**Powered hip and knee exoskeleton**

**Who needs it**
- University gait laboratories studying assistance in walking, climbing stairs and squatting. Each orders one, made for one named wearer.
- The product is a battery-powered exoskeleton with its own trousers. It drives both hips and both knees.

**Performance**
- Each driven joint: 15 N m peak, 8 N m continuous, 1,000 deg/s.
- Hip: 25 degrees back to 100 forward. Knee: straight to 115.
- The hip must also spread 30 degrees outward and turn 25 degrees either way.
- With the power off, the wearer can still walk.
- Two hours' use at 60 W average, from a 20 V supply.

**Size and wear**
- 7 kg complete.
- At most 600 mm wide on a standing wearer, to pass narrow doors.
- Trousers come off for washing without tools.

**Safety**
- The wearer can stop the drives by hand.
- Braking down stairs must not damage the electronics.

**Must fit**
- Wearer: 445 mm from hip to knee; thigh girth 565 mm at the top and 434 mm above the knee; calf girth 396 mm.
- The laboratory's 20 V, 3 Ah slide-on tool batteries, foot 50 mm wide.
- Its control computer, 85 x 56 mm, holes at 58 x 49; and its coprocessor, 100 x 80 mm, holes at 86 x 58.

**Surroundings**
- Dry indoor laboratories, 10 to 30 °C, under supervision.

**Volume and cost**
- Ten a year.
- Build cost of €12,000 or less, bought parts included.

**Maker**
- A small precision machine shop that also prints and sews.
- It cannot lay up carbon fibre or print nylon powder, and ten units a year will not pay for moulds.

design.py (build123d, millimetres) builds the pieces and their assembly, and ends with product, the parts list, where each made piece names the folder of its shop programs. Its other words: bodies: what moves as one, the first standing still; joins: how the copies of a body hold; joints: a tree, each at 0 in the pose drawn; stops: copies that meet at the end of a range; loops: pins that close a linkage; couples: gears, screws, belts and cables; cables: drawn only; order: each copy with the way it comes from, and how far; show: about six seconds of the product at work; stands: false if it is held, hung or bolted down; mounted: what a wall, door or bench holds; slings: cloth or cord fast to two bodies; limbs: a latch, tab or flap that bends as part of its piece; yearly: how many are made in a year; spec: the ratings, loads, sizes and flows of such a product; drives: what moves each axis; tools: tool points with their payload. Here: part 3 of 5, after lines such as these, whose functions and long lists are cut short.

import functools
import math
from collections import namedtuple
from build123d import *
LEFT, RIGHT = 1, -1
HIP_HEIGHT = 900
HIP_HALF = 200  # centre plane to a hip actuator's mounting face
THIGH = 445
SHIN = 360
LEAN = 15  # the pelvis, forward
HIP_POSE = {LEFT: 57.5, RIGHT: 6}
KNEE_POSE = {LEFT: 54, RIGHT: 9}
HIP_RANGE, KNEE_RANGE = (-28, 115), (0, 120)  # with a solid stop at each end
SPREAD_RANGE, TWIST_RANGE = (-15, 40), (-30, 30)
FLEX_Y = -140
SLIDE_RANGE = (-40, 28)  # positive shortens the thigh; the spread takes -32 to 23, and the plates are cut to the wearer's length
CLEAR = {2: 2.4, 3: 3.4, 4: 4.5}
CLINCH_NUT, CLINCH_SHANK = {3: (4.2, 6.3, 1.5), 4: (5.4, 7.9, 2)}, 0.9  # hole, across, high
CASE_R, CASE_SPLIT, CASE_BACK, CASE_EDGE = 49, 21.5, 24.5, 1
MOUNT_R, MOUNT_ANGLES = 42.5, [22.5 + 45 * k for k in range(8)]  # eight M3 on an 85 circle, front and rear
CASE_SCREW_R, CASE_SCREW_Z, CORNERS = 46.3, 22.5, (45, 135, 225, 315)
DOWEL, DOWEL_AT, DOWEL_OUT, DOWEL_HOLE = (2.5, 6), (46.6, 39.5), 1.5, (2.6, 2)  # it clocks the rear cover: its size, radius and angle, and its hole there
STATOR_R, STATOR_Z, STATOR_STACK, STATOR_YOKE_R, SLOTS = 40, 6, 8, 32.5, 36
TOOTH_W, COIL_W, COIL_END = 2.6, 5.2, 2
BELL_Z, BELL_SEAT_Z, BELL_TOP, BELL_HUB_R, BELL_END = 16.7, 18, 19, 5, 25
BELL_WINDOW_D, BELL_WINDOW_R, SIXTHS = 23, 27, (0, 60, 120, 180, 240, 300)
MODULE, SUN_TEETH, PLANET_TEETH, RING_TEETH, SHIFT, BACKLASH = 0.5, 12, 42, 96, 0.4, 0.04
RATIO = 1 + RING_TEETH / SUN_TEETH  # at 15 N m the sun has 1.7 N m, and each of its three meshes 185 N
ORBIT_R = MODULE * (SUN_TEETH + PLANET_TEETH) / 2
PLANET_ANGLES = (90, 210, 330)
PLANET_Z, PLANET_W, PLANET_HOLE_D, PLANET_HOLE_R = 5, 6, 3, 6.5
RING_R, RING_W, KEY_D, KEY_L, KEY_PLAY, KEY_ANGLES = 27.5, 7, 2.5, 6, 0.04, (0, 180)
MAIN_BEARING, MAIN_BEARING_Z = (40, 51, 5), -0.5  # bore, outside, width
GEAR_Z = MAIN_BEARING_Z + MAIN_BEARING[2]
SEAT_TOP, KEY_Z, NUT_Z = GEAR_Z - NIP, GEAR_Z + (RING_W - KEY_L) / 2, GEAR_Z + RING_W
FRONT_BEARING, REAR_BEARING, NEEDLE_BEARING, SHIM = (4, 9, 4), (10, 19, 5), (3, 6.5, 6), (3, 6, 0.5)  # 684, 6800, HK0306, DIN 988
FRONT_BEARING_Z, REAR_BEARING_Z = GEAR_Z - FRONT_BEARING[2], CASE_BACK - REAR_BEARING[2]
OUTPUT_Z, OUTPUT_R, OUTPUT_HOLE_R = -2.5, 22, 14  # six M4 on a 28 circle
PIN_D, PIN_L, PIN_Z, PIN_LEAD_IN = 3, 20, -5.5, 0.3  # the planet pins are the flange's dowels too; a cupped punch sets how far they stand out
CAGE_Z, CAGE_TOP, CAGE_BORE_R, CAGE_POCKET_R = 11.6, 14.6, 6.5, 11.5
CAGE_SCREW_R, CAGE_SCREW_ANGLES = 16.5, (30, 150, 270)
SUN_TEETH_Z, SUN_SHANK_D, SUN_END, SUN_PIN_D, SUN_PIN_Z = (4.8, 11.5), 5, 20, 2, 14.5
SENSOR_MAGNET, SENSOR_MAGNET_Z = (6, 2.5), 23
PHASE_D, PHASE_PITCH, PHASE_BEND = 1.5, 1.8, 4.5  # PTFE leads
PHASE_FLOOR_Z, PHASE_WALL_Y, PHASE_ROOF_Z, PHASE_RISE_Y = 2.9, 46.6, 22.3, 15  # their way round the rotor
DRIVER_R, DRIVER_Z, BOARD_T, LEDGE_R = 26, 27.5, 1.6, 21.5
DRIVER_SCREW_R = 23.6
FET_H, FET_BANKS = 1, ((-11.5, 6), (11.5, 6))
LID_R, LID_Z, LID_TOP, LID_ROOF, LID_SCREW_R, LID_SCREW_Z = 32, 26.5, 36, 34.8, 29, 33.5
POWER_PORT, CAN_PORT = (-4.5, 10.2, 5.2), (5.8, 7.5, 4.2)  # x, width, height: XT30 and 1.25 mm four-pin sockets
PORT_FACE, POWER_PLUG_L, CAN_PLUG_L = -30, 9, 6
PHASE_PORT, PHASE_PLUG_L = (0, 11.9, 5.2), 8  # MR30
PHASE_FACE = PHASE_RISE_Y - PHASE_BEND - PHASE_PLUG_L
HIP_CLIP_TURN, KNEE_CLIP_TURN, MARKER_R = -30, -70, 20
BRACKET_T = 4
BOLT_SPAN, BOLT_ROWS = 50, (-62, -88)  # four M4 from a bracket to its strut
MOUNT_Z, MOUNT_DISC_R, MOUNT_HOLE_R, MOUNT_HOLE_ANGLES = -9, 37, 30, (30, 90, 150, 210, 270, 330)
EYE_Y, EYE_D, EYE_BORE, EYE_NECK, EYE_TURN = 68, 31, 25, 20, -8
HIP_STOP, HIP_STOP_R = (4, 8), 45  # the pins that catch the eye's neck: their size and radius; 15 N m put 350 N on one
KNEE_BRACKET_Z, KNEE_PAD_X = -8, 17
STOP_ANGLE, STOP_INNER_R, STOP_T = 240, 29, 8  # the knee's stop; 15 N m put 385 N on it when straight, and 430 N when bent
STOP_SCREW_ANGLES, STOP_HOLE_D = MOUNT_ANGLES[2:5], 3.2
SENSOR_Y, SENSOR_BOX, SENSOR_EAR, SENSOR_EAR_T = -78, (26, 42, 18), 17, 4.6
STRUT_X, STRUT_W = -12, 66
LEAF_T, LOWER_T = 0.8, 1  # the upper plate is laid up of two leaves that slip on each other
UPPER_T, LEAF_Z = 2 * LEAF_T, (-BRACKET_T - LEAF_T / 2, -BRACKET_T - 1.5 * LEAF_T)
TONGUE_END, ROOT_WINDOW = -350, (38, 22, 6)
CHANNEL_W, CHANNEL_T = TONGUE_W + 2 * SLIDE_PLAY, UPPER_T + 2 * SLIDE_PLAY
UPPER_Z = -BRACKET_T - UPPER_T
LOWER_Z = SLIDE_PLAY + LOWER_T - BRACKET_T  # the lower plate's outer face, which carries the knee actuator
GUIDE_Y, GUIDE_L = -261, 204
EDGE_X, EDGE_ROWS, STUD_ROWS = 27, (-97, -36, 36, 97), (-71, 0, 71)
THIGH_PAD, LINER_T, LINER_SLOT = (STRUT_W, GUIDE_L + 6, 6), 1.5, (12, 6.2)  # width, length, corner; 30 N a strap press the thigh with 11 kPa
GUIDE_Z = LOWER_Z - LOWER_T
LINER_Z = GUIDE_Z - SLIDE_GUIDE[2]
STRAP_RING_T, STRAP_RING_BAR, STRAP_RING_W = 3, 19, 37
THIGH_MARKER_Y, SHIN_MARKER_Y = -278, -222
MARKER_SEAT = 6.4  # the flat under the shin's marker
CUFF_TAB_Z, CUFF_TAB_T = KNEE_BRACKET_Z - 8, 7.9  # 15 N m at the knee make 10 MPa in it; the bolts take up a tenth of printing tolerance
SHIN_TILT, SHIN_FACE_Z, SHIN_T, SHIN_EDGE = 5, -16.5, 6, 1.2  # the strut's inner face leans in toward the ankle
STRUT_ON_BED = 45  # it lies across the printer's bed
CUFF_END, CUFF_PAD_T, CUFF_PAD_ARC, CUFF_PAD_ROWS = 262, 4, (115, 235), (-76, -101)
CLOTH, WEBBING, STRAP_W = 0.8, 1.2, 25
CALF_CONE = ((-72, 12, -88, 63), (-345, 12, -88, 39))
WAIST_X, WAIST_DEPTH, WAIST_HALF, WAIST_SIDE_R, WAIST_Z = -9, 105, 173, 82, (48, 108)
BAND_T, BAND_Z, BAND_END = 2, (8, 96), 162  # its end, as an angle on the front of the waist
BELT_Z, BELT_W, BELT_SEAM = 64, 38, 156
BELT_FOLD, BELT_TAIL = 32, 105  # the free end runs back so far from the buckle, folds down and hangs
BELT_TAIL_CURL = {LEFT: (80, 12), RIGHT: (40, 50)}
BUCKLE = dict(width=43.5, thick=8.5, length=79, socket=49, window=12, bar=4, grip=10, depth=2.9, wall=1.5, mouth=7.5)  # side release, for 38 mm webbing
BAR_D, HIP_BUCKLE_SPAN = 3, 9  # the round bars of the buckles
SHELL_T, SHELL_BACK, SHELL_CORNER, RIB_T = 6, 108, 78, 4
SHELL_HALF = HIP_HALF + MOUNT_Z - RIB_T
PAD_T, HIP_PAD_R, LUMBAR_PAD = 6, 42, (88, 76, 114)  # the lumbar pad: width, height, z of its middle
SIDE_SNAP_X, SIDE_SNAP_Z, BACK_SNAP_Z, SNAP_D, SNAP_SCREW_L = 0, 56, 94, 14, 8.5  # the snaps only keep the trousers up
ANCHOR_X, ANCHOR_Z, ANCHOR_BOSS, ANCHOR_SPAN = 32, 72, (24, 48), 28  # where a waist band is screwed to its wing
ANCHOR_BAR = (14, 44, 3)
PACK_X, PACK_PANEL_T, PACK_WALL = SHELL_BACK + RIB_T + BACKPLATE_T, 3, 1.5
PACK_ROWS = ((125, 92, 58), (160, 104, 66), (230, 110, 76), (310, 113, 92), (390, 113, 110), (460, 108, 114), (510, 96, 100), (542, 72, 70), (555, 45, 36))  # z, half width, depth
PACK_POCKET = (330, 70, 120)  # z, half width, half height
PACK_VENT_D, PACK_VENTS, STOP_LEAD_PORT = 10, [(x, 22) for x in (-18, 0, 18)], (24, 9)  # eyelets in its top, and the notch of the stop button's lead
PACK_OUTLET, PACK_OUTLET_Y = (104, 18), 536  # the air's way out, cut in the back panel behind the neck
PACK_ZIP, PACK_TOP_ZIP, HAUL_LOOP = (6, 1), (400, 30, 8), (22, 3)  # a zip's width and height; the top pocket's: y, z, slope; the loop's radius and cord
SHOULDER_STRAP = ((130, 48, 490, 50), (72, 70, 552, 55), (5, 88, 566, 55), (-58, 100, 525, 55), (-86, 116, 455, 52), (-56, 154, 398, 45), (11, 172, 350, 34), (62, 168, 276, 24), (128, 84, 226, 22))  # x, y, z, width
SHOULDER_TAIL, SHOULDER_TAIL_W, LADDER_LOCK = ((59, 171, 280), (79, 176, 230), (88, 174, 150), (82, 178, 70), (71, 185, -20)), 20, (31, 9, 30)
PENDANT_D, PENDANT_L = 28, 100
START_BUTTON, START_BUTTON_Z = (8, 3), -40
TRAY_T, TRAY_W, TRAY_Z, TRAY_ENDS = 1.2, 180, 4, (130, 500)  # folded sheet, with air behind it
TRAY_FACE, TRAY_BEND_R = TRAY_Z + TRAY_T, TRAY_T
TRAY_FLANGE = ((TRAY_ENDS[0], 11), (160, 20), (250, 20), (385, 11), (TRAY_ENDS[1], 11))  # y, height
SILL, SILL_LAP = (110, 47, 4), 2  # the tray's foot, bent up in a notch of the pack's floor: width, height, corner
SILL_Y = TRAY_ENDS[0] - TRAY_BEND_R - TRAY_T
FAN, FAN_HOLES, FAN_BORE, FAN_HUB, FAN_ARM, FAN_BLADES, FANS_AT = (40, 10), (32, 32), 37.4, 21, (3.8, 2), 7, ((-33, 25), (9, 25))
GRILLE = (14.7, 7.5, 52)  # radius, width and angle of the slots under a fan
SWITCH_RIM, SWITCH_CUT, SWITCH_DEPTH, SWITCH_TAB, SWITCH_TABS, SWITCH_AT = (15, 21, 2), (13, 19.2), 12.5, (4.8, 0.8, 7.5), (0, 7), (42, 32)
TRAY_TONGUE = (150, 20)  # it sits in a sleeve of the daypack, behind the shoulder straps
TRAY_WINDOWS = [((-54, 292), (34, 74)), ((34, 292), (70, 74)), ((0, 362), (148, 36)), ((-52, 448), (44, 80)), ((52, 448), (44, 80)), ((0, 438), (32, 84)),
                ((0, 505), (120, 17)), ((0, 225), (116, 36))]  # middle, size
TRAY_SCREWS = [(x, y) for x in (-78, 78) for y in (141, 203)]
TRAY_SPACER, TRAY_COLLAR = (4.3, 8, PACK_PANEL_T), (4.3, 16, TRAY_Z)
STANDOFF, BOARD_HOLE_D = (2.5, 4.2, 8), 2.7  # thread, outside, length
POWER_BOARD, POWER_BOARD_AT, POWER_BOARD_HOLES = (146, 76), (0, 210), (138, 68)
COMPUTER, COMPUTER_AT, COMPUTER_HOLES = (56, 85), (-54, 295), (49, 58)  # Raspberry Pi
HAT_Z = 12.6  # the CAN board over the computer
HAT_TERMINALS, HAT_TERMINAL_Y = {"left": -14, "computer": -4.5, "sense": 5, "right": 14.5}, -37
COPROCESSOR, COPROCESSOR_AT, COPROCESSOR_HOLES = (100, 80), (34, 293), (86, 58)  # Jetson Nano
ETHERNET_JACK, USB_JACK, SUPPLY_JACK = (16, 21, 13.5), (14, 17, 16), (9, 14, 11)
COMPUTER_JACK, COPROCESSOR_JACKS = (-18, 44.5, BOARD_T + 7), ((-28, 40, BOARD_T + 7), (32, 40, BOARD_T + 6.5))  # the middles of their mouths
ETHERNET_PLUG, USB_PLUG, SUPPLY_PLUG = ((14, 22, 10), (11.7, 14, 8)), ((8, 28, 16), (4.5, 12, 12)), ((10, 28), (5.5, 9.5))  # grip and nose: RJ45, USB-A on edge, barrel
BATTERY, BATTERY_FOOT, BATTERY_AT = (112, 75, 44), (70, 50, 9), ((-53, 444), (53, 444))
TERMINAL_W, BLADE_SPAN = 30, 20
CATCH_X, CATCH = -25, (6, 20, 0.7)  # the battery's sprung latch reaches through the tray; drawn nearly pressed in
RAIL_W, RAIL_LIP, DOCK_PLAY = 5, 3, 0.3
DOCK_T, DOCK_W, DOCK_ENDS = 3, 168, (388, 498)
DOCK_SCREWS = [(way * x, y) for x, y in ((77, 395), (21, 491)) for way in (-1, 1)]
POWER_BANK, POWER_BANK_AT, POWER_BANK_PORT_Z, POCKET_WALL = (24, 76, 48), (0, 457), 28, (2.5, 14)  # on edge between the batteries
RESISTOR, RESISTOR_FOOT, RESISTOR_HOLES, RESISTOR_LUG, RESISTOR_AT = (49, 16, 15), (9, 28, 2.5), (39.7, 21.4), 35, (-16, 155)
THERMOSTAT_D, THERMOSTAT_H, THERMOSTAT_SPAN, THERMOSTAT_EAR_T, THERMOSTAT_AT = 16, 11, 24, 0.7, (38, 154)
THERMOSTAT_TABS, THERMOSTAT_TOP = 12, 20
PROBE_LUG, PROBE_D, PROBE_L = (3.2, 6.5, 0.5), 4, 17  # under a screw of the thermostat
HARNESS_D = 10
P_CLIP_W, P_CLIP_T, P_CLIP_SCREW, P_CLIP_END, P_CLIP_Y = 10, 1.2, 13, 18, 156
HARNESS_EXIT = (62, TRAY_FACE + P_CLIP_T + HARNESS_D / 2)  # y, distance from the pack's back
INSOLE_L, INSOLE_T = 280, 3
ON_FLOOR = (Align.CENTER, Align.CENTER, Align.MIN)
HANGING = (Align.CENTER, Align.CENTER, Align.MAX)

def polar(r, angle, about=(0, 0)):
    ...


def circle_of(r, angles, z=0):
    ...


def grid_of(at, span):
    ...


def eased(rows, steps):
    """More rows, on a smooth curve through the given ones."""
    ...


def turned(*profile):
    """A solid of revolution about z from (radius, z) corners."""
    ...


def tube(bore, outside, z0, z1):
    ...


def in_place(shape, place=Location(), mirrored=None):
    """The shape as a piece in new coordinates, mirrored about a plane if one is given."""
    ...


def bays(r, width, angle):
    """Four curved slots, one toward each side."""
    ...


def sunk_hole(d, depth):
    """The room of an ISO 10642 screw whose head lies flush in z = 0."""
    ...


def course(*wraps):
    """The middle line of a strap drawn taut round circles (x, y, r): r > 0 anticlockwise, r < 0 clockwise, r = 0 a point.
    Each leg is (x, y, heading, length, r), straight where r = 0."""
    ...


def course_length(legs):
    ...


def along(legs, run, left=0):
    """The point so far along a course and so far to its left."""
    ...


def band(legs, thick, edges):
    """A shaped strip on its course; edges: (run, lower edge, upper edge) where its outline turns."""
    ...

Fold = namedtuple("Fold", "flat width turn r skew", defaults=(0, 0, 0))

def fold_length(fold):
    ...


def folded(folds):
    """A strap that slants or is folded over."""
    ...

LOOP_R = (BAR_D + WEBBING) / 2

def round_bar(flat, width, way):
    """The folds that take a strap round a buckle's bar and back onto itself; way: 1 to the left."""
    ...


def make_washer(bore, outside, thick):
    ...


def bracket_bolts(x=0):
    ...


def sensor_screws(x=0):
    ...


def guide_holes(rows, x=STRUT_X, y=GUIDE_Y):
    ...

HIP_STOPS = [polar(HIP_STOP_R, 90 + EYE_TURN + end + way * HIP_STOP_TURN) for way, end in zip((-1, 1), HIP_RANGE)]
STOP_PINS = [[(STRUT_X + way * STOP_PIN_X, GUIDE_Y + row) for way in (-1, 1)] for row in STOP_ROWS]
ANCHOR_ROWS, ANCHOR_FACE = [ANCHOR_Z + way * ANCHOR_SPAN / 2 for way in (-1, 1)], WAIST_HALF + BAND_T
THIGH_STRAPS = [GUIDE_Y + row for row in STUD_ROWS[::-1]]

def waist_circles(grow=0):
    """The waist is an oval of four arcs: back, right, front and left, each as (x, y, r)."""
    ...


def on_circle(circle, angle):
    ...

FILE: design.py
def waist_band_pattern(hand):
    """From its anchor inside the wing toward the front, narrowing to the belt: course, thickness, edges and holes. The left one is turned over."""
    _, right, front, _ = waist_circles(BAND_T / 2)
    rear = ANCHOR_X + ANCHOR_BOSS[0] / 2
    legs = course((rear, WAIST_HALF + BAND_T / 2, 0), right, front, on_circle(front, BAND_END))
    root, narrow = (ANCHOR_Z - ANCHOR_BOSS[1] / 2, BAND_Z[1]), (BELT_Z - BELT_W / 2 - 2, BELT_Z + BELT_W / 2 + 2)
    outline = [(0, root), (ANCHOR_BOSS[0], root), (rear - WAIST_X, BAND_Z), (rear - WAIST_X + 35, BAND_Z), (course_length(legs), narrow)]
    holes = [(ANCHOR_X, z, CLEAR[4]) for z in ANCHOR_ROWS] + [(SIDE_SNAP_X, SIDE_SNAP_Z, SNAP_D + 2)]
    return legs, BAND_T, [(run, *sorted(-hand * z for z in edges)) for run, edges in outline], [((rear - x, -hand * z), d) for x, z, d in holes]


def make_waist_band(hand):
    legs, thick, edges, holes = waist_band_pattern(hand)
    with BuildPart() as wide:
        add(band(legs, thick, edges))
        for (run, z), d in holes:
            with Locations((*along(legs, run), z)):
                Cylinder(d / 2, 2 * thick, rotation=(90, 0, 0), mode=Mode.SUBTRACT)
    return wide.part


def make_band_clamp():
    with BuildPart() as bar:
        with BuildSketch():
            RectangleRounded(*ANCHOR_BAR[:2], 5)
        extrude(amount=ANCHOR_BAR[2])
        with Locations(*[(0, z - ANCHOR_Z, ANCHOR_BAR[2]) for z in ANCHOR_ROWS]):
            add(sunk_hole(4, ANCHOR_BAR[2]), mode=Mode.SUBTRACT)
    return bar.part


BUCKLE_X = WAIST_X - WAIST_DEPTH - 0.4


def belt_pattern(hand):
    """Sewn on the waist band, round the buckle's bar and back under its gripping edge. The left one is turned over."""
    front = waist_circles(BAND_T + WEBBING / 2)[2]
    bar = (BUCKLE_X - BUCKLE["depth"], BUCKLE["length"] / 2 - BUCKLE["grip"], -LOOP_R)
    (x, y, heading, arc, r), (*_, flat, _), *_ = course(on_circle(front, BELT_SEAM), front, bar, on_circle(bar, 180))
    curl = Fold(BELT_W / 2 + 2 * WEBBING, BELT_W, -BELT_TAIL_CURL[hand][0], BELT_TAIL_CURL[hand][1])
    return Pos(x, y) * Rot(0, 0, heading), [Fold(0, BELT_W, math.degrees(arc / r), r), *round_bar(flat, BELT_W, -1), Fold(BELT_FOLD, BELT_W, 180, LOOP_R, hand * 45),
                                            curl, Fold(BELT_TAIL - curl.flat - fold_length(curl), BELT_W)]


def make_belt(hand):
    return folded(belt_pattern(hand)[1])


def buckle_half(length):
    """The part of a buckle half that shows, from the joint toward +x, with the bar and the edge that lock the belt."""
    width, thick, window, bar, grip, depth = (BUCKLE[size] for size in ("width", "thick", "window", "bar", "grip", "depth"))
    with BuildPart() as half:
        with BuildSketch(Plane.XZ):
            Polygon((0, 0), (length - 18, 0), (length, 0.28 * thick), (length, 0.72 * thick), (length - 18, thick), (0, thick), align=None)
        extrude(amount=width / 2, both=True)
        fillet(half.edges().filter_by(Axis.Z).group_by(Axis.X)[-1], 3)
        with Locations((length - bar - window / 2, 0)):
            Box(window, BELT_W + 1, 3 * thick, mode=Mode.SUBTRACT)
        with Locations((length - grip, 0, depth)):
            Cylinder(BAR_D / 2, BELT_W + 2, rotation=(90, 0, 0))
    return half.part


def make_buckle_socket():
    width, thick, wall, mouth = (BUCKLE[size] for size in ("width", "thick", "wall", "mouth"))
    with BuildPart() as socket:
        add(buckle_half(BUCKLE["socket"]))
        with Locations((15, 0, thick / 2)):
            Box(30, 0.84 * width, thick - 2 * wall, mode=Mode.SUBTRACT)
        with Locations((mouth + 10, 0, thick / 2)):
            Box(20, width, thick - 2 * wall, mode=Mode.SUBTRACT)
            with GridLocations(0, 1.25 * width, 1, 2):
                Cylinder(10, thick, mode=Mode.SUBTRACT)  # where fingers reach the prongs
    return socket.part


def make_buckle_plug():
    width, thick, wall, mouth = (BUCKLE[size] for size in ("width", "thick", "wall", "mouth"))
    with BuildPart() as plug:
        add(buckle_half(BUCKLE["length"] - BUCKLE["socket"]))
        with BuildSketch(Plane.XY.offset(wall + 0.2)):
            Polygon((1, 14), (1, 18), (-mouth, 18), (-mouth, width / 2), (-18, 20), (-29, 10), (-29, 7), (-18, 14), align=None)
            mirror(about=Plane.XZ)
            Rectangle(24, 5, align=(Align.MAX, Align.CENTER))
        extrude(amount=thick - 2 * wall - 0.4)
    return plug.part


def make_hip_pad():
    with BuildPart() as pad:
        Cylinder(HIP_PAD_R, PAD_T, align=ON_FLOOR)
    return pad.part


def make_lumbar_pad():
    with BuildPart() as pad:
        with BuildSketch():
            RectangleRounded(*LUMBAR_PAD[:2], 20)
            with Locations((0, BACK_SNAP_Z - LUMBAR_PAD[2])):
                Circle(SNAP_D / 2 + 2, mode=Mode.SUBTRACT)
        extrude(amount=PAD_T)
    return pad.part


def make_snap_stud():
    return turned((0, -SNAP_SCREW_L), (1, -SNAP_SCREW_L), (1.5, 0.7 - SNAP_SCREW_L), (1.5, 0), (SNAP_D / 2, 0), (SNAP_D / 2, 1), (4.4, 1), (4.4, 3), (4.8, 3.6), (4.2, 4.6), (0, 4.6))


def make_snap_socket():
    return turned((0, 4.6), (4.9, 4.6), (4.9, 3.6), (4.4, 2.9), (4.9, 1.4), (SNAP_D / 2, 1.4), (SNAP_D / 2, PAD_T), (0, PAD_T))


def make_insole(hand):
    """The toe toward -x, the radio and its inertial unit under the arch."""
    outline = [(0.5, 0), (0.43, 31), (0.1, 30), (-0.2, 48), (-0.42, 38), (-0.5, 10), (-0.42, -30), (-0.18, -49), (0.1, -40), (0.43, -31)]
    with BuildPart() as insole:
        with BuildSketch():
            with BuildLine():
                Spline(*[(share * INSOLE_L, hand * y) for share, y in outline], periodic=True)
            make_face()
        extrude(amount=INSOLE_T, dir=(0, 0, 1))
        with Locations((25, hand * 6, INSOLE_T)):
            Cone(19, 15, 3, align=ON_FLOOR)
    return insole.part

# ================================================================ pack and electronics
def pack_body(wall):
    """The daypack with its back panel, drawn like the trays."""
    rows = [(PACK_ROWS[0][0] + wall, *PACK_ROWS[0][1:]), *PACK_ROWS[1:-1], (PACK_ROWS[-1][0] - wall, *PACK_ROWS[-1][1:])]
    full = [(1, 0), (1, 0.25), (0.97, 0.55), (0.86, 0.8), (0.62, 0.94), (0.3, 0.99)]
    with BuildPart() as body:
        for y, half, depth in eased(rows, 2):
            side = [(u * (half - wall), v * (depth - wall + 10) - 10) for u, v in full]
            with BuildSketch(Plane.XZ.offset(-y)):
                with BuildLine():
                    Spline(*side, (0, depth - wall), *[(-x, z) for x, z in side[::-1]])
                    Line(side[0], (-side[0][0], side[0][1]))
                make_face()
        loft()
        split(bisect_by=Plane.XY.offset(-PACK_PANEL_T))
    return body.part


def make_pack_front():
    """The front of the daypack, with its pockets and vents. Harnesses, sill and stop lead lie in notches between the ends of its zips, so it comes away free."""
    (y, half, rise), floor, top = PACK_POCKET, PACK_ROWS[0][0], PACK_ROWS[-1][0]
    with BuildPart() as zips:
        with Locations(Pos(0, floor + 2 * PACK_WALL), Pos(0, *PACK_TOP_ZIP[:2]) * Rot(PACK_TOP_ZIP[2], 0, 0)):
            Box(top, top, PACK_ZIP[0], align=AHEAD)
        add(pack_body(-PACK_ZIP[1]), mode=Mode.INTERSECT)
    with BuildPart() as front:
        add(pack_body(0))
        for level, width, depth in ((y - rise, 0.7 * half, 72), (y - rise / 2, half, 92), (y + rise / 2, half, 120), (y + rise, 0.7 * half, 119)):
            with BuildSketch(Plane.XZ.offset(-level)):
                with Locations((0, depth - 22)):
                    RectangleRounded(2 * width, 44, 20)
        loft()
        add(zips.part)
        add(pack_body(PACK_WALL), mode=Mode.SUBTRACT)
        split(bisect_by=Plane.XY)
        with BuildSketch(Plane.XZ.offset(-floor)):
            RectangleRounded(2 * HARNESS_EXIT[0] + HARNESS_D + 4, 2 * HARNESS_EXIT[1] + HARNESS_D + 4, HARNESS_D / 2)
            RectangleRounded(SILL[0] - 2 * SILL_LAP, 2 * (TRAY_Z + SILL[1] - SILL_LAP), SILL[2])
        with BuildSketch(Plane.XZ.offset(-top)):
            with Locations(*PACK_VENTS):
                Circle(PACK_VENT_D / 2)
            SlotCenterPoint((STOP_LEAD_PORT[0], 0), STOP_LEAD_PORT, PACK_VENT_D)
        extrude(amount=2 * PACK_WALL, both=True, mode=Mode.SUBTRACT)
    return front.part


PACK = Location(Plane((PACK_X + PACK_PANEL_T, 0, 0), (0, 1, 0), (1, 0, 0)))  # the trays' axes in the pelvis's


def shoulder_sections(way):
    """Planes across a shoulder strap, each with y away from the chest, and its width there; in the pelvis's axes."""
    rows = eased(SHOULDER_STRAP, 3)
    points = [Vector(x, way * y, z) for x, y, z, _ in rows]
    for k, point in enumerate(points):
        run = points[min(k + 1, len(points) - 1)] - points[max(k - 1, 0)]
        away = point - Vector(10, way * 60, min(point.Z, 450))
        yield Plane(point, away.cross(run), run), rows[k][3]


def shoulder_strap(way):
    """A padded strap, its ladder lock, and the loose end that hangs from this behind the wing."""
    def strip(sections):
        corners = ((-1, -1), (1, -1), (1, 1), (-1, 1))
        return Solid.make_loft([Wire.make_polygon([across.from_local_coords((u * width / 2, v * thick / 2)) for u, v in corners]) for across, width, thick in sections])

    padded = [(across, width, width / 10) for across, width in shoulder_sections(way)]
    corner_x, corner_y = SHELL_BACK - SHELL_CORNER, SHELL_HALF - SHELL_CORNER
    with BuildPart() as strap:
        with Locations(padded[-4][0]):
            Box(*LADDER_LOCK)
            with Locations((0, 0, -6), (0, 0, 6)):
                Box(SHOULDER_TAIL_W + 2, LADDER_LOCK[1], 7, mode=Mode.SUBTRACT)
        add(strip(padded))
        add(strip([(Plane((x, way * y, z), (y - corner_y, way * (corner_x - x), 0), (0, 0, 1)), SHOULDER_TAIL_W, WEBBING) for x, y, z in SHOULDER_TAIL]))
    return strap.part


def make_pack_back():
    """The daypack's back panel with both shoulder straps, the haul loop, and the sleeve for a frame sheet."""
    with BuildPart() as back:
        add(pack_body(0))
        for way in (-1, 1):
            add(shoulder_strap(way).moved(PACK.inverse()))
        split(bisect_by=Plane.XY, keep=Keep.BOTTOM)
        with Locations((0, TRAY_ENDS[1] + 3)):
            Box(TRAY_TONGUE[0] + 1 + 2 * PACK_WALL, TRAY_TONGUE[1] - 2 + PACK_WALL, TRAY_FACE + PACK_WALL, align=(Align.CENTER, Align.MIN, Align.MIN))
            Box(TRAY_TONGUE[0] + 1, TRAY_TONGUE[1] - 2, TRAY_FACE, align=(Align.CENTER, Align.MIN, Align.MIN), mode=Mode.SUBTRACT)
        with Locations(*TRAY_SCREWS):
            Hole(TRAY_SPACER[1] / 2 + 0.1, PACK_PANEL_T)
        with BuildSketch():
            with Locations((0, PACK_OUTLET_Y)):
                SlotOverall(*PACK_OUTLET)
        extrude(amount=-PACK_PANEL_T, mode=Mode.SUBTRACT)
        with BuildSketch():
            with BuildLine(mode=Mode.PRIVATE) as loop:
                CenterArc((0, PACK_ROWS[-1][0]), HAUL_LOOP[0], 0, 180)
            SlotArc(loop.edge(), HAUL_LOOP[1])
        extrude(amount=-PACK_PANEL_T)
    return back.part


def make_stop_pendant():
    """A grip with a hook-and-loop pad toward -x; its lead leaves at the top, beside the button."""
    with BuildPart() as pendant:
        add(turned((0, -PENDANT_L), (8, -PENDANT_L), (12, 15 - PENDANT_L), (12, -30), (PENDANT_D / 2, -24), (PENDANT_D / 2, 0), (0, 0)))
        with Locations((-PENDANT_D / 2, 0, -12)):
            Box(12, 14, 20)
        add(make_start_button(), mode=Mode.SUBTRACT)
    return pendant.part


def make_start_button():
    with BuildPart() as button:
        with Locations((0, -12, START_BUTTON_Z)):
            Cylinder(START_BUTTON[0] / 2, START_BUTTON[1], rotation=(90, 0, 0))
    return button.part


def make_stop_button():
    return turned((0, 0), (6, 0), (6, 5), (12, 6), (12, 10), (8, 13), (0, 14))


BOARD_POSTS = grid_of(POWER_BOARD_AT, POWER_BOARD_HOLES) + grid_of(COPROCESSOR_AT, COPROCESSOR_HOLES)
COMPUTER_POSTS = grid_of((COMPUTER_AT[0], COMPUTER_AT[1] - 10), COMPUTER_HOLES)
P_CLIP_SCREWS = [(way * (HARNESS_EXIT[0] + P_CLIP_SCREW), P_CLIP_Y) for way in (-1, 1)]
RESISTOR_SCREWS = grid_of(RESISTOR_AT, RESISTOR_HOLES)[::3]
THERMOSTAT_SCREWS = grid_of(THERMOSTAT_AT, (0, THERMOSTAT_SPAN))[:2]
TRAY_NUTS = {3: RESISTOR_SCREWS + THERMOSTAT_SCREWS, 4: P_CLIP_SCREWS + DOCK_SCREWS}
BOARD_Z, DOCK_FACE = TRAY_Z + STANDOFF[2], TRAY_FACE + DOCK_T
TRAY_FLAT_HALF = TRAY_W / 2 - TRAY_T - TRAY_BEND_R


def tray_floor():
    low, high = TRAY_ENDS
    with BuildSketch() as floor:
        with Locations((0, (low + high) / 2)):
            Rectangle(2 * TRAY_FLAT_HALF, high - low)
        with Locations((0, high)):
            RectangleRounded(TRAY_TONGUE[0], 2 * TRAY_TONGUE[1], 10)
        for at, size in TRAY_WINDOWS:
            with Locations(at):
                RectangleRounded(*size, 8, mode=Mode.SUBTRACT)
        for d, holes in ((CLEAR[4], TRAY_SCREWS), (STANDOFF[1], BOARD_POSTS + COMPUTER_POSTS), *[(CLINCH_NUT[size][0], nuts) for size, nuts in TRAY_NUTS.items()]):
            with Locations(*holes):
                Circle(d / 2, mode=Mode.SUBTRACT)
    return floor.sketch


ON_SILL = Plane.XZ.offset(-SILL_Y)  # its outer face
FAN_SCREWS = [screw for at in FANS_AT for screw in grid_of(at, FAN_HOLES)]


def tray_sill():
    """What stands above the bend, with the fans' grilles and the main switch's cut-out."""
    (width, height, corner), bend = SILL, TRAY_BEND_R + TRAY_T
    with BuildSketch() as sill:
        with Locations((0, (bend + height) / 2)):
            Rectangle(width, height - bend)
        fillet(sill.vertices().group_by(Axis.Y)[-1], corner)
        with Locations(*FANS_AT):
            add(bays(*GRILLE), mode=Mode.SUBTRACT)
        with Locations(*FAN_SCREWS):
            Circle(CLEAR[3] / 2, mode=Mode.SUBTRACT)
        with Locations(SWITCH_AT):
            Rectangle(*SWITCH_CUT, mode=Mode.SUBTRACT)
    return sill.sketch


def make_computer_tray():
    """The pack's frame, and the brake resistor's heat sink. A jolt of 3 g on the batteries makes 37 MPa in its flanges."""
    with BuildPart() as tray:
        with BuildSketch(Plane.XZ.offset(-TRAY_ENDS[0])):
            with Locations((0, TRAY_W / 2)):
                RectangleRounded(TRAY_W, TRAY_W, TRAY_BEND_R + TRAY_T)
                RectangleRounded(TRAY_W - 2 * TRAY_T, TRAY_W - 2 * TRAY_T, TRAY_BEND_R, mode=Mode.SUBTRACT)
                Rectangle(2 * TRAY_FLAT_HALF, TRAY_W, mode=Mode.SUBTRACT)
        extrude(amount=TRAY_ENDS[0] - TRAY_ENDS[1])
        with BuildSketch(Plane.YZ):
            Polygon(*[(y, 0) for y in TRAY_ENDS], *TRAY_FLANGE[::-1], align=None)
        extrude(amount=TRAY_W, both=True, mode=Mode.INTERSECT)
        extrude(tray_floor(), TRAY_T)
        with BuildSketch(Plane.YZ):
            with Locations((TRAY_ENDS[0], TRAY_BEND_R + TRAY_T)):
                Circle(TRAY_BEND_R + TRAY_T)
                Circle(TRAY_BEND_R, mode=Mode.SUBTRACT)
                Rectangle(*SILL[:2], align=Align.MAX, mode=Mode.INTERSECT)
        extrude(amount=SILL[0] / 2, both=True)
        extrude(ON_SILL * tray_sill(), -TRAY_T)
    return tray.part


def make_fan_frame():
    """Its inlet lies in z = 0, and it blows toward -z."""
    side, deep = FAN
    with BuildPart() as frame:
        with BuildSketch():
            RectangleRounded(side, side, 3.4)
            Circle(FAN_BORE / 2, mode=Mode.SUBTRACT)
            with GridLocations(*FAN_HOLES, 2, 2):
                Circle(CLEAR[3] / 2, mode=Mode.SUBTRACT)
        extrude(amount=-deep)
        with BuildSketch(Plane.XY.offset(-deep)):
            Circle(FAN_HUB / 2)
            with PolarLocations(side / 4, 3, 90):
                Rectangle(side / 2 - 1, FAN_ARM[0])
        extrude(amount=FAN_ARM[1])
    return frame.part


def make_fan_rotor():
    gap = 0.5
    high = FAN[1] - FAN_ARM[1] - 2 * gap
    with BuildPart() as rotor:
        with Locations((0, 0, -gap - high / 2)):
            Cylinder(FAN_HUB / 2, high)
            with PolarLocations((FAN_HUB + FAN_BORE) / 4, FAN_BLADES):
                Box(FAN_HUB / 2, 1.3 * high, 0.8, rotation=(40, 0, 0))  # flat blades
            Cylinder(FAN_BORE / 2 - gap, high, mode=Mode.INTERSECT)
        add(tube(0, FAN_HUB / 4, FAN_ARM[1] - FAN[1], -gap))
    return rotor.part


def make_switch_rocker():
    """Drawn switched on."""
    width, length = (size - 2 for size in SWITCH_CUT)
    with BuildPart() as rocker:
        with BuildSketch(Plane.YZ):
            Polygon((-length / 2, 0), (0, -4), (length / 2, 0), (length / 2, SWITCH_RIM[2]), (0, SWITCH_RIM[2]), (-length / 2, SWITCH_RIM[2] + 3), align=None)
        extrude(amount=width / 2, both=True)
        with Locations((0, 0, -1.5)):
            Cylinder(1.5, SWITCH_CUT[0] - 0.3, rotation=(0, 90, 0))  # its pivots
    return rocker.part


def make_main_switch():
    """Its rim lies on the panel at z = 0, and two wedges snap behind it."""
    width, length = (size - 0.3 for size in SWITCH_CUT)
    with BuildPart() as switch:
        Box(*SWITCH_RIM, align=ON_FLOOR)
        fillet(switch.edges().filter_by(Axis.Z), 1)
        Box(width, length, SWITCH_DEPTH, align=HANGING)
        with BuildSketch(Plane.YZ):
            Polygon((length / 2, -TRAY_T), (length / 2, -8), (length / 2 + 0.7, -TRAY_T - 0.1), align=None)
            mirror(about=Plane.YZ)
        extrude(amount=width / 4, both=True)
        with Locations(*[(0, y, -SWITCH_DEPTH) for y in SWITCH_TABS]):
            Box(*SWITCH_TAB, align=HANGING)
        add(make_switch_rocker(), mode=Mode.SUBTRACT)
    return switch.part


DOCKS = [Pos(*at) * Rot(0, 0, -90) for at in BATTERY_AT]


def make_battery_tray():
    """Two slide docks, open upward, and a pocket for the power bank."""
    (low, high), (length, width, height), (wall, deep) = DOCK_ENDS, BATTERY_FOOT, POCKET_WALL
    with BuildPart() as tray:
        with BuildSketch():
            with Locations((0, (low + high) / 2)):
                RectangleRounded(DOCK_W, high - low, 6)
            with Locations(*[(x, y - 7) for x, y in BATTERY_AT]):
                RectangleRounded(42, 46, 8, mode=Mode.SUBTRACT)
            with Locations((-DOCK_W / 2, high), (DOCK_W / 2, high)):
                RectangleRounded(112, 38, 6, mode=Mode.SUBTRACT)
        extrude(amount=DOCK_T)
        with Locations(*DOCK_SCREWS):
            Hole(CLEAR[4] / 2)
        with Locations(*[dock * Pos(0, 0, DOCK_T) for dock in DOCKS]):
            with Locations((RAIL_W / 2, 0)):
                Box(length + RAIL_W, width + 2 * RAIL_W, height - DOCK_PLAY, align=ON_FLOOR)
            Box(length, width + 2 * DOCK_PLAY, height / 2 + DOCK_PLAY, align=ON_FLOOR, mode=Mode.SUBTRACT)
            Box(length, width - 2 * RAIL_LIP + 2 * DOCK_PLAY, height, align=ON_FLOOR, mode=Mode.SUBTRACT)
            with Locations((length / 2, 0)):
                Box(4 * RAIL_W, TERMINAL_W + 2 * DOCK_PLAY, height, align=ON_FLOOR, mode=Mode.SUBTRACT)  # seat of the terminal block
            with Locations((length / 2 + 2.5 * RAIL_W + DOCK_PLAY, 0)):
                Box(RAIL_W, 14, height - 1, align=ON_FLOOR)  # takes the push of the battery on it
            with Locations((CATCH_X, 0)):
                Box(CATCH[0] + 0.4, CATCH[1] + 2, 2 * DOCK_T, mode=Mode.SUBTRACT)
        with Locations((*POWER_BANK_AT, DOCK_T)):
            Box(POWER_BANK[0] + 2 * wall, POWER_BANK[1] + 2 * wall, deep, align=ON_FLOOR)
            Box(POWER_BANK[0] + 2 * DOCK_PLAY, POWER_BANK[1] + 2 * DOCK_PLAY, deep, align=ON_FLOOR, mode=Mode.SUBTRACT)
    return tray.part


def make_brake_resistor():
    length, width, height = RESISTOR
    with BuildPart() as resistor:
        Box(*RESISTOR, align=ON_FLOOR)
        with Locations((0, 0, height)):
            with GridLocations(0, 3, 1, 4):
                Box(length, 1.5, 4, mode=Mode.SUBTRACT)  # fins
        with GridLocations(length - RESISTOR_FOOT[0], 0, 2, 1):
            Box(*RESISTOR_FOOT, align=ON_FLOOR)
        with Locations((0, 0, height / 2)):
            Cylinder(1.2, 2 * RESISTOR_LUG, rotation=(0, 90, 0))
        with Locations(*[(x, y, height) for x, y in grid_of((0, 0), RESISTOR_HOLES)[::3]]):
            CounterBoreHole(CLEAR[3] / 2, 3.2, height - RESISTOR_FOOT[2])
    return resistor.part


def make_thermostat():
    with BuildPart() as thermostat:
        with BuildSketch():
            SlotCenterToCenter(THERMOSTAT_SPAN, 8, rotation=90)
        extrude(amount=THERMOSTAT_EAR_T)
        Cylinder(THERMOSTAT_D / 2, THERMOSTAT_H, align=ON_FLOOR)
        with GridLocations(THERMOSTAT_TABS, 0, 2, 1):
            Box(0.8, 6.3, THERMOSTAT_TOP, align=ON_FLOOR)
        with GridLocations(0, THERMOSTAT_SPAN, 1, 2):
            Hole(CLEAR[3] / 2)
    return thermostat.part


def make_temperature_probe():
    """A ring lug; its lead leaves toward -x."""
    with BuildPart() as probe:
        add(make_washer(*PROBE_LUG))
        with Locations((-PROBE_L, 0)):
            Box(PROBE_L - PROBE_LUG[0] / 2 - 0.5, PROBE_D / 2, PROBE_LUG[2], align=(Align.MIN, Align.CENTER, Align.MIN))
        with BuildSketch(Plane.YZ.offset(-PROBE_L)):
            with Locations((0, (PROBE_D + PROBE_LUG[2]) / 2)):
                Circle(PROBE_D / 2)
        extrude(amount=PROBE_L - PROBE_LUG[1])
    return probe.part


def make_coupling(size):
    """A plug in its socket, along y."""
    width, length, height = size
    with BuildPart() as pair:
        with GridLocations(0, length / 2 + 0.25, 1, 2):
            Box(width, length / 2 - 0.25, height)
        chamfer(pair.edges().filter_by(Axis.Y).group_by(Axis.X)[0], height / 4)  # the key
        Box(width - 3, length / 2, height - 2)
    return pair.part


AHEAD, BEHIND = (Align.CENTER, Align.MIN, Align.CENTER), (Align.CENTER, Align.MAX, Align.CENTER)


def make_lead_plug(grip, nose):
    """Its nose, along -y, sits in the jack."""
    with BuildPart() as plug:
        Box(*grip, align=AHEAD)
        fillet(plug.edges().filter_by(Axis.Y), 2)
        Box(*nose, align=BEHIND)
    return plug.part


def make_supply_plug():
    (grip, length), (nose, reach) = SUPPLY_PLUG
    return in_place(turned((0, -reach), (nose / 2, -reach), (nose / 2, 0), (grip / 2, 0), (grip / 2, 0.7 * length), (nose / 2, length), (0, length)), Rot(-90, 0, 0))


def make_battery():
    length, width, height = BATTERY_FOOT
    with BuildPart() as battery:
        with Locations((0, 0, height)):
            Box(*BATTERY, align=ON_FLOOR)
        fillet(battery.edges().filter_by(Axis.Z), 10)
        fillet(battery.edges().group_by(Axis.Z)[-1], 5)
        Box(length, width - 2 * RAIL_LIP, height, align=ON_FLOOR)
        Box(length, width, height / 2, align=ON_FLOOR)
        with BuildSketch(Plane.XZ):
            Polygon((CATCH_X - CATCH[0] / 2, 0), (CATCH_X - CATCH[0] / 2, -CATCH[2]), (CATCH_X + CATCH[0] / 2, 0), align=None)
        extrude(amount=CATCH[1] / 2, both=True)
        with Locations((length / 2, 0, height / 2)):
            with GridLocations(0, BLADE_SPAN, 1, 2):
                Box(22, 1, 5, mode=Mode.SUBTRACT)  # contacts
    return battery.part


def make_battery_terminal():
    with BuildPart() as terminal:
        Box(2 * RAIL_W, TERMINAL_W, BATTERY_FOOT[2] - 1, align=(Align.MIN, Align.CENTER, Align.MIN))
        with Locations((2 * RAIL_W, 0)):
            Box(RAIL_W - DOCK_PLAY, TERMINAL_W + 6, BATTERY_FOOT[2] - 1, align=(Align.MAX, Align.CENTER, Align.MIN))  # ears behind the dock's end wall
        with Locations((0, 0, BATTERY_FOOT[2] / 2)):
            with GridLocations(0, BLADE_SPAN, 1, 2):
                Box(18, 1, 4.5)
    return terminal.part


def make_power_bank():
    with BuildPart() as bank:
        Box(*POWER_BANK, align=ON_FLOOR)
        fillet(bank.edges().filter_by(Axis.Y), 5)
        with Locations((0, -POWER_BANK[1] / 2, POWER_BANK_PORT_Z)):
            Box(*USB_PLUG[1], align=AHEAD, mode=Mode.SUBTRACT)
    return bank.part


def bare_board(size, holes, offset=0):
    with BuildPart() as board:
        with BuildSketch():
            RectangleRounded(*size, 3)
            with Locations(*grid_of((0, offset), holes)):
                Circle(BOARD_HOLE_D / 2, mode=Mode.SUBTRACT)
        extrude(amount=BOARD_T)
    return board.part


def make_power_board():
    return bare_board(POWER_BOARD, POWER_BOARD_HOLES)


def make_computer():
    with BuildPart() as computer:
        add(bare_board(COMPUTER, COMPUTER_HOLES, -10))
        for x, y, size in ((COMPUTER_JACK[0], 34, ETHERNET_JACK), (1, 34, USB_JACK), (19, 34, USB_JACK), (-3, -13, (15, 15, 2.4)), (-24.5, -10, (5, 50, 2.5))):
            with Locations((x, y, BOARD_T)):  # Ethernet, USB, USB, processor, header
                Box(*size, align=ON_FLOOR)
        with Locations((-24.5, -10, BOARD_T)):
            Box(3.2, 49, 8.5, align=ON_FLOOR)  # the header's pins
        with Locations(COMPUTER_JACK):
            Box(*ETHERNET_PLUG[1], align=BEHIND, mode=Mode.SUBTRACT)
    return computer.part


def make_can_board():
    """Two isolated channels, each with its 120 ohm terminator; it sits on the computer's header, and brings 5 V and three sense inputs to it."""
    with BuildPart() as board:
        with Locations((0, -10, HAT_Z)):
            add(bare_board((56, 65), COMPUTER_HOLES))
        with Locations((-24.5, -10, BOARD_T + 2.5)):
            Box(5, 51, HAT_Z - BOARD_T - 2.5, align=ON_FLOOR)
            Box(3.2, 49, 6.5, align=ON_FLOOR, mode=Mode.SUBTRACT)
        with Locations((0, 0, HAT_Z + BOARD_T)):
            with Locations(*[(x, HAT_TERMINAL_Y) for x in HAT_TERMINALS.values()]):
                Box(8.5, 8, 9, align=ON_FLOOR)  # terminals
            with Locations((-9, -15), (9, -15), (-9, 3), (9, 3)):
                Box(8, 11, 2, align=ON_FLOOR)
    return board.part


def make_coprocessor():
    with BuildPart() as board:
        add(bare_board(COPROCESSOR, COPROCESSOR_HOLES))
        with Locations((0, -12, BOARD_T)):
            Box(70, 45, 7, align=ON_FLOOR)
            Box(58, 39, 10, align=ON_FLOOR)
            with GridLocations(5.6, 0, 11, 1):
                Box(2, 39, 25, align=ON_FLOOR)  # fins
        for x, size in ((COPROCESSOR_JACKS[0][0], ETHERNET_JACK), (-8, USB_JACK), (10, USB_JACK), (COPROCESSOR_JACKS[1][0], SUPPLY_JACK)):
            with Locations((x, (COPROCESSOR[1] - size[1]) / 2, BOARD_T)):  # Ethernet, USB, USB, supply
                Box(*size, align=ON_FLOOR)
        for mouth, plug in zip(COPROCESSOR_JACKS, (make_lead_plug(*ETHERNET_PLUG), make_supply_plug())):
            with Locations(mouth):
                add(plug, mode=Mode.SUBTRACT)
    return board.part


# ================================================================ where every copy sits, what holds it and how it gets there
PELVIS = Pos(0, 0, HIP_HEIGHT) * Rot(0, -LEAN, 0)
SIDE_NAME = {LEFT: "left", RIGHT: "right"}
OUT, IN, OVER = (0, 0, 1), (0, 0, -1), Rot(0, 180, 0)
TURNED_OVER = {LEFT: Rot(180, 0, 0), RIGHT: Location()}
places, bodies, joins, joints, loops, couples, drives, tools, stops, limbs, slings, cables = {}, {"pelvis": []}, [], [], [], [], [], [], [], [], [], []


def point(frame, at=(0, 0, 0)):
    return [round(v, 4) for v in (frame * Pos(*at)).position]


def heading(frame, way):
    return [round(b - a, 6) for a, b in zip(frame.position, (frame * Pos(*Vector(way).normalized())).position)]


class Bench:
    """A group that is built aside, step by step, in one frame."""

    def __init__(self, name, frame):
        self.name, self.frame, self.groups, self.steps = name, frame, [], []

    def step(self, names, way, travel):
        self.steps.append({"put": names} | ({"from": heading(self.frame, way), "travel": travel} if self.steps else {}))

    def put(self, piece, body, *spots, way=OUT, travel=40, joined=None, with_last=False, **threaded):
        """Copies of a piece at spots in this frame; joined: (copy, how). Gives the first one's name."""
        names = []
        for spot in spots or [Location()]:
            places.setdefault(piece, []).append(self.frame * spot)
            names.append(f"{piece}-{len(places[piece])}")
        bodies.setdefault(body, []).extend(names)
        joins.extend([name, *joined] for name in names if joined)
        if with_last:
            self.steps[-1]["put"] += names
        elif threaded:
            self.steps.extend({"put": [name], **threaded} for name in names)
        else:
            self.step(list(names), way, travel)
        return names[0]

    def take(self, other, way=OUT, travel=40, path=None):
        self.groups += [*other.groups, {"group": other.name, "steps": other.steps}]
        if path:
            self.steps.append({"put": ["@" + other.name], "path": [point(Rot(*self.frame.orientation), move) for move in path]})
        else:
            self.step(["@" + other.name], way, travel)


def round_axis(r, angles, z, inward=False):
    return [Pos(*at) * (OVER if inward else Location()) for at in circle_of(r, angles, z)]


def hinge(name, on, moves, frame, axis, at=(0, 0, 0), **more):
    joints.append({"name": name, "type": "hinge", "on": on, "moves": moves, "at": point(frame, at), "axis": axis, **more})


def cable(d, finish, *through):
    """through: (body, frame, point, direction)."""
    cables.append({"d": d, "finish": finish, "through": [[body, point(frame, at), heading(frame, way)] for body, frame, at, way in through]})


PLUG_Z = {port: DRIVER_Z + BOARD_T + port[2] / 2 for port in (POWER_PORT, CAN_PORT, PHASE_PORT)}


def actuator(name, frame, turn, case, output, axis, sense):
    """One joint module, its output turned so far in its housing. sense: 1 if the joint's angle is the output's, -1 if the housing's."""
    rotor, carrier, spun = f"{name} rotor", Rot(0, 0, turn), Rot(0, 0, 180 / SUN_TEETH + RATIO * (turn + PLANET_ANGLES[0]))
    unit = Bench(f"{name} actuator", frame)
    housing = unit.put("Motor housing", case)
    unit.put("Cover dowel", case, Pos(*polar(*DOWEL_AT), CASE_SPLIT + DOWEL_OUT - DOWEL[1]), joined=(housing, "press"))
    unit.put("Output bearing outer ring", case, Pos(0, 0, MAIN_BEARING_Z), joined=(housing, "press"))
    inner = unit.put("Output bearing inner ring", output, Pos(0, 0, MAIN_BEARING_Z), with_last=True)
    unit.put("Ring gear key", case, *round_axis(RING_R, KEY_ANGLES, KEY_Z), joined=(housing, "glue"))
    ring = unit.put("Ring gear", case, Pos(0, 0, GEAR_Z), joined=(housing, "press"))
    unit.put("Ring nut", case, Pos(0, 0, NUT_Z))
    stator = unit.put("Stator", case, Pos(0, 0, STATOR_Z), joined=(housing, "glue"))
    unit.put("Windings", case, Pos(0, 0, STATOR_Z), with_last=True)

    front = Bench(f"{name} flange", frame * carrier)
    flange = front.put("Output flange", output, joined=(inner, "press"))
    front.put("Front bearing outer ring", output, Pos(0, 0, FRONT_BEARING_Z), joined=(flange, "press"))
    pilot = front.put("Front bearing inner ring", rotor, Pos(0, 0, FRONT_BEARING_Z), with_last=True)
    front.put("Planet pin", output, *round_axis(ORBIT_R, PLANET_ANGLES, PIN_Z), way=IN, joined=(flange, "press"))
    unit.take(front, IN)

    orbit, planets = [turn + angle for angle in PLANET_ANGLES], []
    unit.put("Planet shim", output, *round_axis(ORBIT_R, orbit, SEAT_TOP))
    for k, angle in enumerate(orbit, 1):
        body = f"{name} planet {k}"
        wheel = Bench(body, frame * Pos(*polar(ORBIT_R, angle), PLANET_Z) * Rot(0, 0, angle * (1 - RING_TEETH / PLANET_TEETH)))
        planets.append(wheel.put("Planet gear", body))
        wheel.put("Needle bearing cup", body, joined=(planets[-1], "press"))
        wheel.put("Needle bearing needles", body, with_last=True)
        unit.take(wheel)
        hinge(body, output, body, wheel.frame, axis)
        couples.append({"follows": body, "drive": name, "ratio": -sense * RING_TEETH / PLANET_TEETH, "between": [planets[-1], ring], "planet": True})
    unit.put("Planet shim", output, *round_axis(ORBIT_R, orbit, CAGE_Z - SHIM[2]))
    unit.put("Planet cage", output, carrier)
    unit.put("Cage screw", output, *[carrier * spot for spot in round_axis(CAGE_SCREW_R, CAGE_SCREW_ANGLES, CAGE_TOP)])

    spinner = Bench(rotor, frame * spun)
    bell = spinner.put("Rotor bell", rotor)
    sun = spinner.put("Sun gear", rotor, way=IN, joined=(bell, "press"))
    spinner.put("Sun pin", rotor, Pos(-BELL_HUB_R, 0, SUN_PIN_Z) * Rot(0, 90, 0), way=(1, 0, 0), joined=(bell, "press"))
    magnets = spinner.put("Magnet ring", rotor, way=IN, joined=(bell, "glue"))
    spinner.put("Encoder magnet", rotor, Pos(0, 0, SENSOR_MAGNET_Z), joined=(bell, "glue"))
    spinner.put("Rear bearing inner ring", rotor, Pos(0, 0, REAR_BEARING_Z), joined=(bell, "press"))
    spinner.put("Rear bearing outer ring", case, Pos(0, 0, REAR_BEARING_Z), with_last=True)
    unit.take(spinner)
    joins.append([pilot, sun, "glue"])
    hinge(rotor, case, rotor, frame, axis, (0, 0, REAR_BEARING_Z))
    couples.append({"follows": rotor, "drive": name, "ratio": sense * RATIO, "between": [sun, planets[0]], "planet": True})

    unit.put("Lead duct", case, joined=(housing, "glue"))
    unit.put("Wave washer", case, Pos(0, 0, CASE_BACK))
    unit.put("Rear cover", case)
    unit.put("Case screw", case, *round_axis(CASE_SCREW_R, CORNERS, CASE_SCREW_Z))
    driver = unit.put("Motor driver", case, Pos(0, 0, DRIVER_Z))
    unit.put("Driver screw", case, *round_axis(DRIVER_SCREW_R, CORNERS, DRIVER_Z + BOARD_T))
    unit.put("Phase plug", case, Pos(0, PHASE_FACE, PLUG_Z[PHASE_PORT]) * Rot(0, 0, 180), way=(0, 1, 0), joined=(driver, "press"))  # plugged by hand
    unit.put("Thermal pad", case, *[Pos(x, y, DRIVER_Z + BOARD_T + FET_H) for x, y in FET_BANKS], joined=(driver, "glue"))
    lid = unit.put("Driver cover", case)
    unit.put("Driver cover screw", case, *round_axis(LID_SCREW_R, CORNERS, LID_SCREW_Z))
    for piece, port in (("Power plug", POWER_PORT), ("CAN plug", CAN_PORT)):
        unit.put(piece, case, Pos(port[0], PORT_FACE, PLUG_Z[port]), way=(0, -1, 0), joined=(driver, "press"))  # plugged by hand
    wall, rise, bend, outward, inward = PHASE_WALL_Y, PHASE_RISE_Y, PHASE_BEND, (0, 1, 0), (0, -1, 0)
    way_round = ((STATOR_R - 2, STATOR_Z - COIL_END + 0.2, (0, 1, -0.6)), (wall - bend, PHASE_FLOOR_Z, outward), (wall, PHASE_FLOOR_Z + bend, OUT),
                 (wall, PHASE_ROOF_Z - bend, OUT), (wall - bend, PHASE_ROOF_Z, inward), (rise + bend, PHASE_ROOF_Z, inward), (rise, PHASE_ROOF_Z + bend, OUT),
                 (rise - bend, PLUG_Z[PHASE_PORT], inward))
    for x, colour in ((-PHASE_PITCH, "red"), (0, "yellow"), (PHASE_PITCH, "black")):
        cable(PHASE_D, f"{colour} plastic", *[(case, frame, (x, y, z), way) for y, z, way in way_round])
    drives.append({"joint": name, "by": [stator, magnets], "rated": 9, "peak": 15, "speed": 1200, "brake": False})
    return unit, lid


def pelvis_side(hand):
    return PELVIS * Pos(0, -hand * HIP_HALF) * Rot(0, 0, 90 - hand * 90) * Rot(90, 0, 0)

def leg(hand):
    """Builds a leg aside; gives it, and the copies that its straps are fast to."""
    side = SIDE_NAME[hand]
    hip, upper, inner, lower, shank = (f"{side} {link}" for link in ("hip", "upper thigh", "inner leaf", "thigh", "shin"))
    thigh = pelvis_side(hand) * Rot(0, 0, -hand * HIP_POSE[hand])
    knee = thigh * Pos(0, -THIGH, LOWER_Z)
    shin = knee * Rot(0, 0, hand * KNEE_POSE[hand])
    fast = {}

    def spots(points, z, inward=False):
        return [Pos(hand * x, y, z) * (OVER if inward else Location()) for x, y, *_ in points]

    def inertial_unit(bench, body, bracket, x, z):
        seat = Pos(hand * x, 0, z)
        unit = bench.put("Inertial unit", body, seat, joined=(bracket, "glue"))  # on adhesive tape, so that it cannot rattle
        bench.put("Sensor housing", body, seat)
        bench.put("Button screw M3x8", body, *spots(sensor_screws(x), z + SENSOR_EAR_T))
        bench.put("Sensor plug", body, seat, way=(0, -1, 0), travel=12, joined=(unit, "press"))  # plugged and latched
        bench.put("Sensor plug lock", body, seat, with_last=True)

    def trim(bench, lid, body, clip_turn, marker_angle):
        bench.put("Cable clip", body, Pos(0, 0, LID_TOP) * Rot(0, 0, hand * clip_turn), joined=(lid, "glue"))
        bench.put("Marker", body, *spots([polar(MARKER_R, marker_angle)], LID_TOP), joined=(lid, "glue"))

    hinge(hip, "pelvis", hip, thigh, [0, 1, 0], range=[end - HIP_POSE[hand] for end in HIP_RANGE])
    whole = Bench(f"{side} leg", thigh)
    mount_turn = hand * (HIP_POSE[hand] + EYE_TURN)
    unit, lid = actuator(hip, thigh, mount_turn, hip, "pelvis", [0, 1, 0], -1)
    whole.take(unit)
    holder = Bench(f"{side} hip bracket", thigh)
    fast["hip"] = holder.put("Hip bracket", hip)
    pins = [holder.put("Hip stop pin", hip, spot, way=IN, joined=(fast["hip"], "press")) for spot in spots(HIP_STOPS, -HIP_STOP[1])]
    whole.take(holder, IN)
    whole.put("Countersunk screw M3x8", hip, *round_axis(MOUNT_R, MOUNT_ANGLES, -BRACKET_T, True), way=IN)
    mount = whole.put("Hip mount", "pelvis", Rot(0, 0, mount_turn), way=IN)
    whole.put("Countersunk screw M4x12", "pelvis", *round_axis(OUTPUT_HOLE_R, [mount_turn + angle for angle in SIXTHS], MOUNT_Z, True), way=IN)
    leaves = [whole.put(f"Upper thigh plate {side}", body, Pos(0, 0, z), way=IN) for body, z in zip((upper, inner), LEAF_Z)]
    whole.put("Countersunk screw M4x12", hip, *spots(bracket_bolts(), 0))
    whole.put("Lock nut", hip, *spots(bracket_bolts(), UPPER_Z, True), way=IN)
    inertial_unit(whole, hip, fast["hip"], 0, 0)
    trim(whole, lid, hip, HIP_CLIP_TURN, 180 + HIP_CLIP_TURN)

    middle = Bench(f"{side} knee", knee)
    unit, lid = actuator(f"{side} knee", knee * Rot(0, 0, 180), hand * KNEE_POSE[hand] - 180, lower, shank, [0, -1, 0], 1)
    middle.take(unit)
    plate = middle.put(f"Lower thigh plate {side}", lower, way=IN)
    middle.put("Button screw M3x6", lower, *spots(circle_of(MOUNT_R, [angle for angle in MOUNT_ANGLES if angle not in STOP_SCREW_ANGLES]), -LOWER_T, True), way=IN)
    seat = Pos(0, 0, -LOWER_T - STOP_T / 2) * Rot(0, 90 - hand * 90, 0) * Rot(0, 0, STOP_ANGLE)
    block = middle.put("Knee stop", lower, seat, way=IN)
    middle.put("Button screw M3x14", lower, *spots(circle_of(MOUNT_R, STOP_SCREW_ANGLES), -LOWER_T - STOP_T, True), way=IN)
    stop = middle.put("Knee buffer", lower, seat, way=IN, joined=(block, "glue"))
    guide = THIGH + GUIDE_Y
    for way in (-1, 1):
        for row, y in enumerate(THIGH_STRAPS):
            fast[way, row] = middle.put("Strap ring", lower, Pos(hand * (STRUT_X + way * EDGE_X), THIGH + y) * Rot(0, 0, 90 - hand * way * 90))
    middle.put("Button screw M4x8", lower, *spots(guide_holes(STUD_ROWS, y=guide), STRAP_RING_T))
    middle.put("Thin nut", lower, *spots(guide_holes(STUD_ROWS, y=guide), -LOWER_T, True), way=IN)
    middle.put("Marker", lower, Pos(hand * STRUT_X, THIGH + THIGH_MARKER_Y), joined=(plate, "glue"))
    trim(middle, lid, lower, KNEE_CLIP_TURN, 180 + KNEE_CLIP_TURN + 90)

    foot = Bench(f"{side} shin", shin)
    foot.take(middle)
    bracket = foot.put(f"Knee bracket {side}", shank, way=IN)
    foot.put("Countersunk screw M4x12", shank, *round_axis(OUTPUT_HOLE_R, SIXTHS, KNEE_BRACKET_Z, True), way=IN)
    fast["cuff"] = foot.put(f"Shin cuff {side}", shank, way=IN)
    foot.put("Cuff pad", shank, Pos(hand * CALF_CONE[0][1], 0, CALF_CONE[0][2]) * Rot(0, -90 - hand * (sum(CUFF_PAD_ARC) / 2 - 90), 0),
             way=(hand, 0, 0), travel=150, joined=(fast["cuff"], "glue"))  # hook-and-loop tape
    strut = Bench(f"{side} shin strut", shin)
    face = Pos(hand * KNEE_PAD_X, 0, SHIN_FACE_Z) * Rot(SHIN_TILT, 0, 0)
    fast["strut"] = strut.put(f"Shin strut {side}", shank, face * Rot(0, 0, -hand * STRUT_ON_BED))
    strut.put("Threaded insert", shank, *spots(bracket_bolts(KNEE_PAD_X), CUFF_TAB_Z), joined=(fast["strut"], "press"))
    strut.put("Marker", shank, face * Pos(0, SHIN_MARKER_Y, MARKER_SEAT), joined=(fast["strut"], "glue"))
    foot.take(strut, (hand, 0, 0), 90)
    foot.put("Countersunk screw M4x18", shank, *spots(bracket_bolts(KNEE_PAD_X), KNEE_BRACKET_Z + BRACKET_T))
    inertial_unit(foot, shank, bracket, KNEE_PAD_X, KNEE_BRACKET_Z + BRACKET_T)

    whole.take(foot, (0, -1, 0), GUIDE_L)
    whole.put("Slide guide", lower, *[Pos(hand * STRUT_X, GUIDE_Y + row, GUIDE_Z) * Rot(0, 0, 180 * (row > 0)) for row in EDGE_ROWS], way=IN)
    whole.put("Button screw M3x6", lower, *spots(guide_holes(EDGE_ROWS), LOWER_Z))
    bushes = [whole.put("Slide bush", lower, *spots(pair, GUIDE_Z - CHANNEL_T)) for pair in STOP_PINS]
    whole.put("Button screw M3x8", lower, *spots(STOP_PINS[1], LINER_Z, True), way=IN)
    liner = whole.put("Thigh liner", lower, Pos(hand * STRUT_X, GUIDE_Y, LINER_Z), way=IN)
    whole.put("Button screw M3x10", lower, *spots(STOP_PINS[0], LINER_Z - LINER_T, True), way=IN)
    whole.put("Thigh pad", lower, Pos(hand * STRUT_X, GUIDE_Y, LINER_Z - LINER_T), way=IN, joined=(liner, "glue"))

    root, spread = (hand * STRUT_X, FLEX_Y, UPPER_Z + UPPER_T / 2), f"{side} hip spread"
    for name, body, leaf in zip((hip, inner), (upper, inner), leaves):
        hinge(f"{name} twist", hip, body, thigh, heading(thigh, (0, hand, 0)), (root[0], sum(BOLT_ROWS) / 2, root[2]), range=TWIST_RANGE, flexes=leaf)
        limbs.append({"name": f"{name} spread", "of": leaf, "box": [[-STRUT_W, TONGUE_END - 1, -UPPER_T], [STRUT_W, FLEX_Y, UPPER_T]],
                      "at": point(thigh, root), "axis": heading(thigh, (-1, 0, 0)), "range": SPREAD_RANGE})
    loops.extend({"between": [lower, f"{inner} spread"], "type": "slot", "at": point(thigh, (hand * x, y, LEAF_Z[1])), "axis": heading(thigh, OUT),
                  "along": heading(thigh, (0, 1, 0))} for x, y in STOP_PINS[0])  # the inner leaf runs in the same guides as the outer
    joints.append({"name": f"{side} thigh slide", "type": "slide", "on": spread, "moves": lower, "at": point(thigh, (root[0], GUIDE_Y, root[2])),
                   "axis": heading(thigh, (0, 1, 0)), "range": SLIDE_RANGE, "holds_by": "load"})  # it runs free, and the leg sets its length
    hinge(f"{side} knee", lower, shank, knee, [0, -1, 0], range=[end - KNEE_POSE[hand] for end in KNEE_RANGE])
    stops.extend({"joint": f"{side} thigh slide", "at": end, "between": [bush, spread]} for end, bush in zip(SLIDE_RANGE, bushes[::-1]))
    stops.append({"joint": f"{side} knee", "at": -KNEE_POSE[hand], "between": [bracket, stop]})
    stops.append({"joint": f"{side} knee", "at": KNEE_RANGE[1] - KNEE_POSE[hand], "between": [bracket, block]})
    stops.extend({"joint": hip, "at": end - HIP_POSE[hand], "between": [pin, mount]} for end, pin in zip(HIP_RANGE, pins))
    tools.append({"on": fast["strut"], "at": point(shin * face, (0, -SHIN, 0)), "payload_kg": 0})
    return whole, fast, (thigh, knee, shin, shin * face)
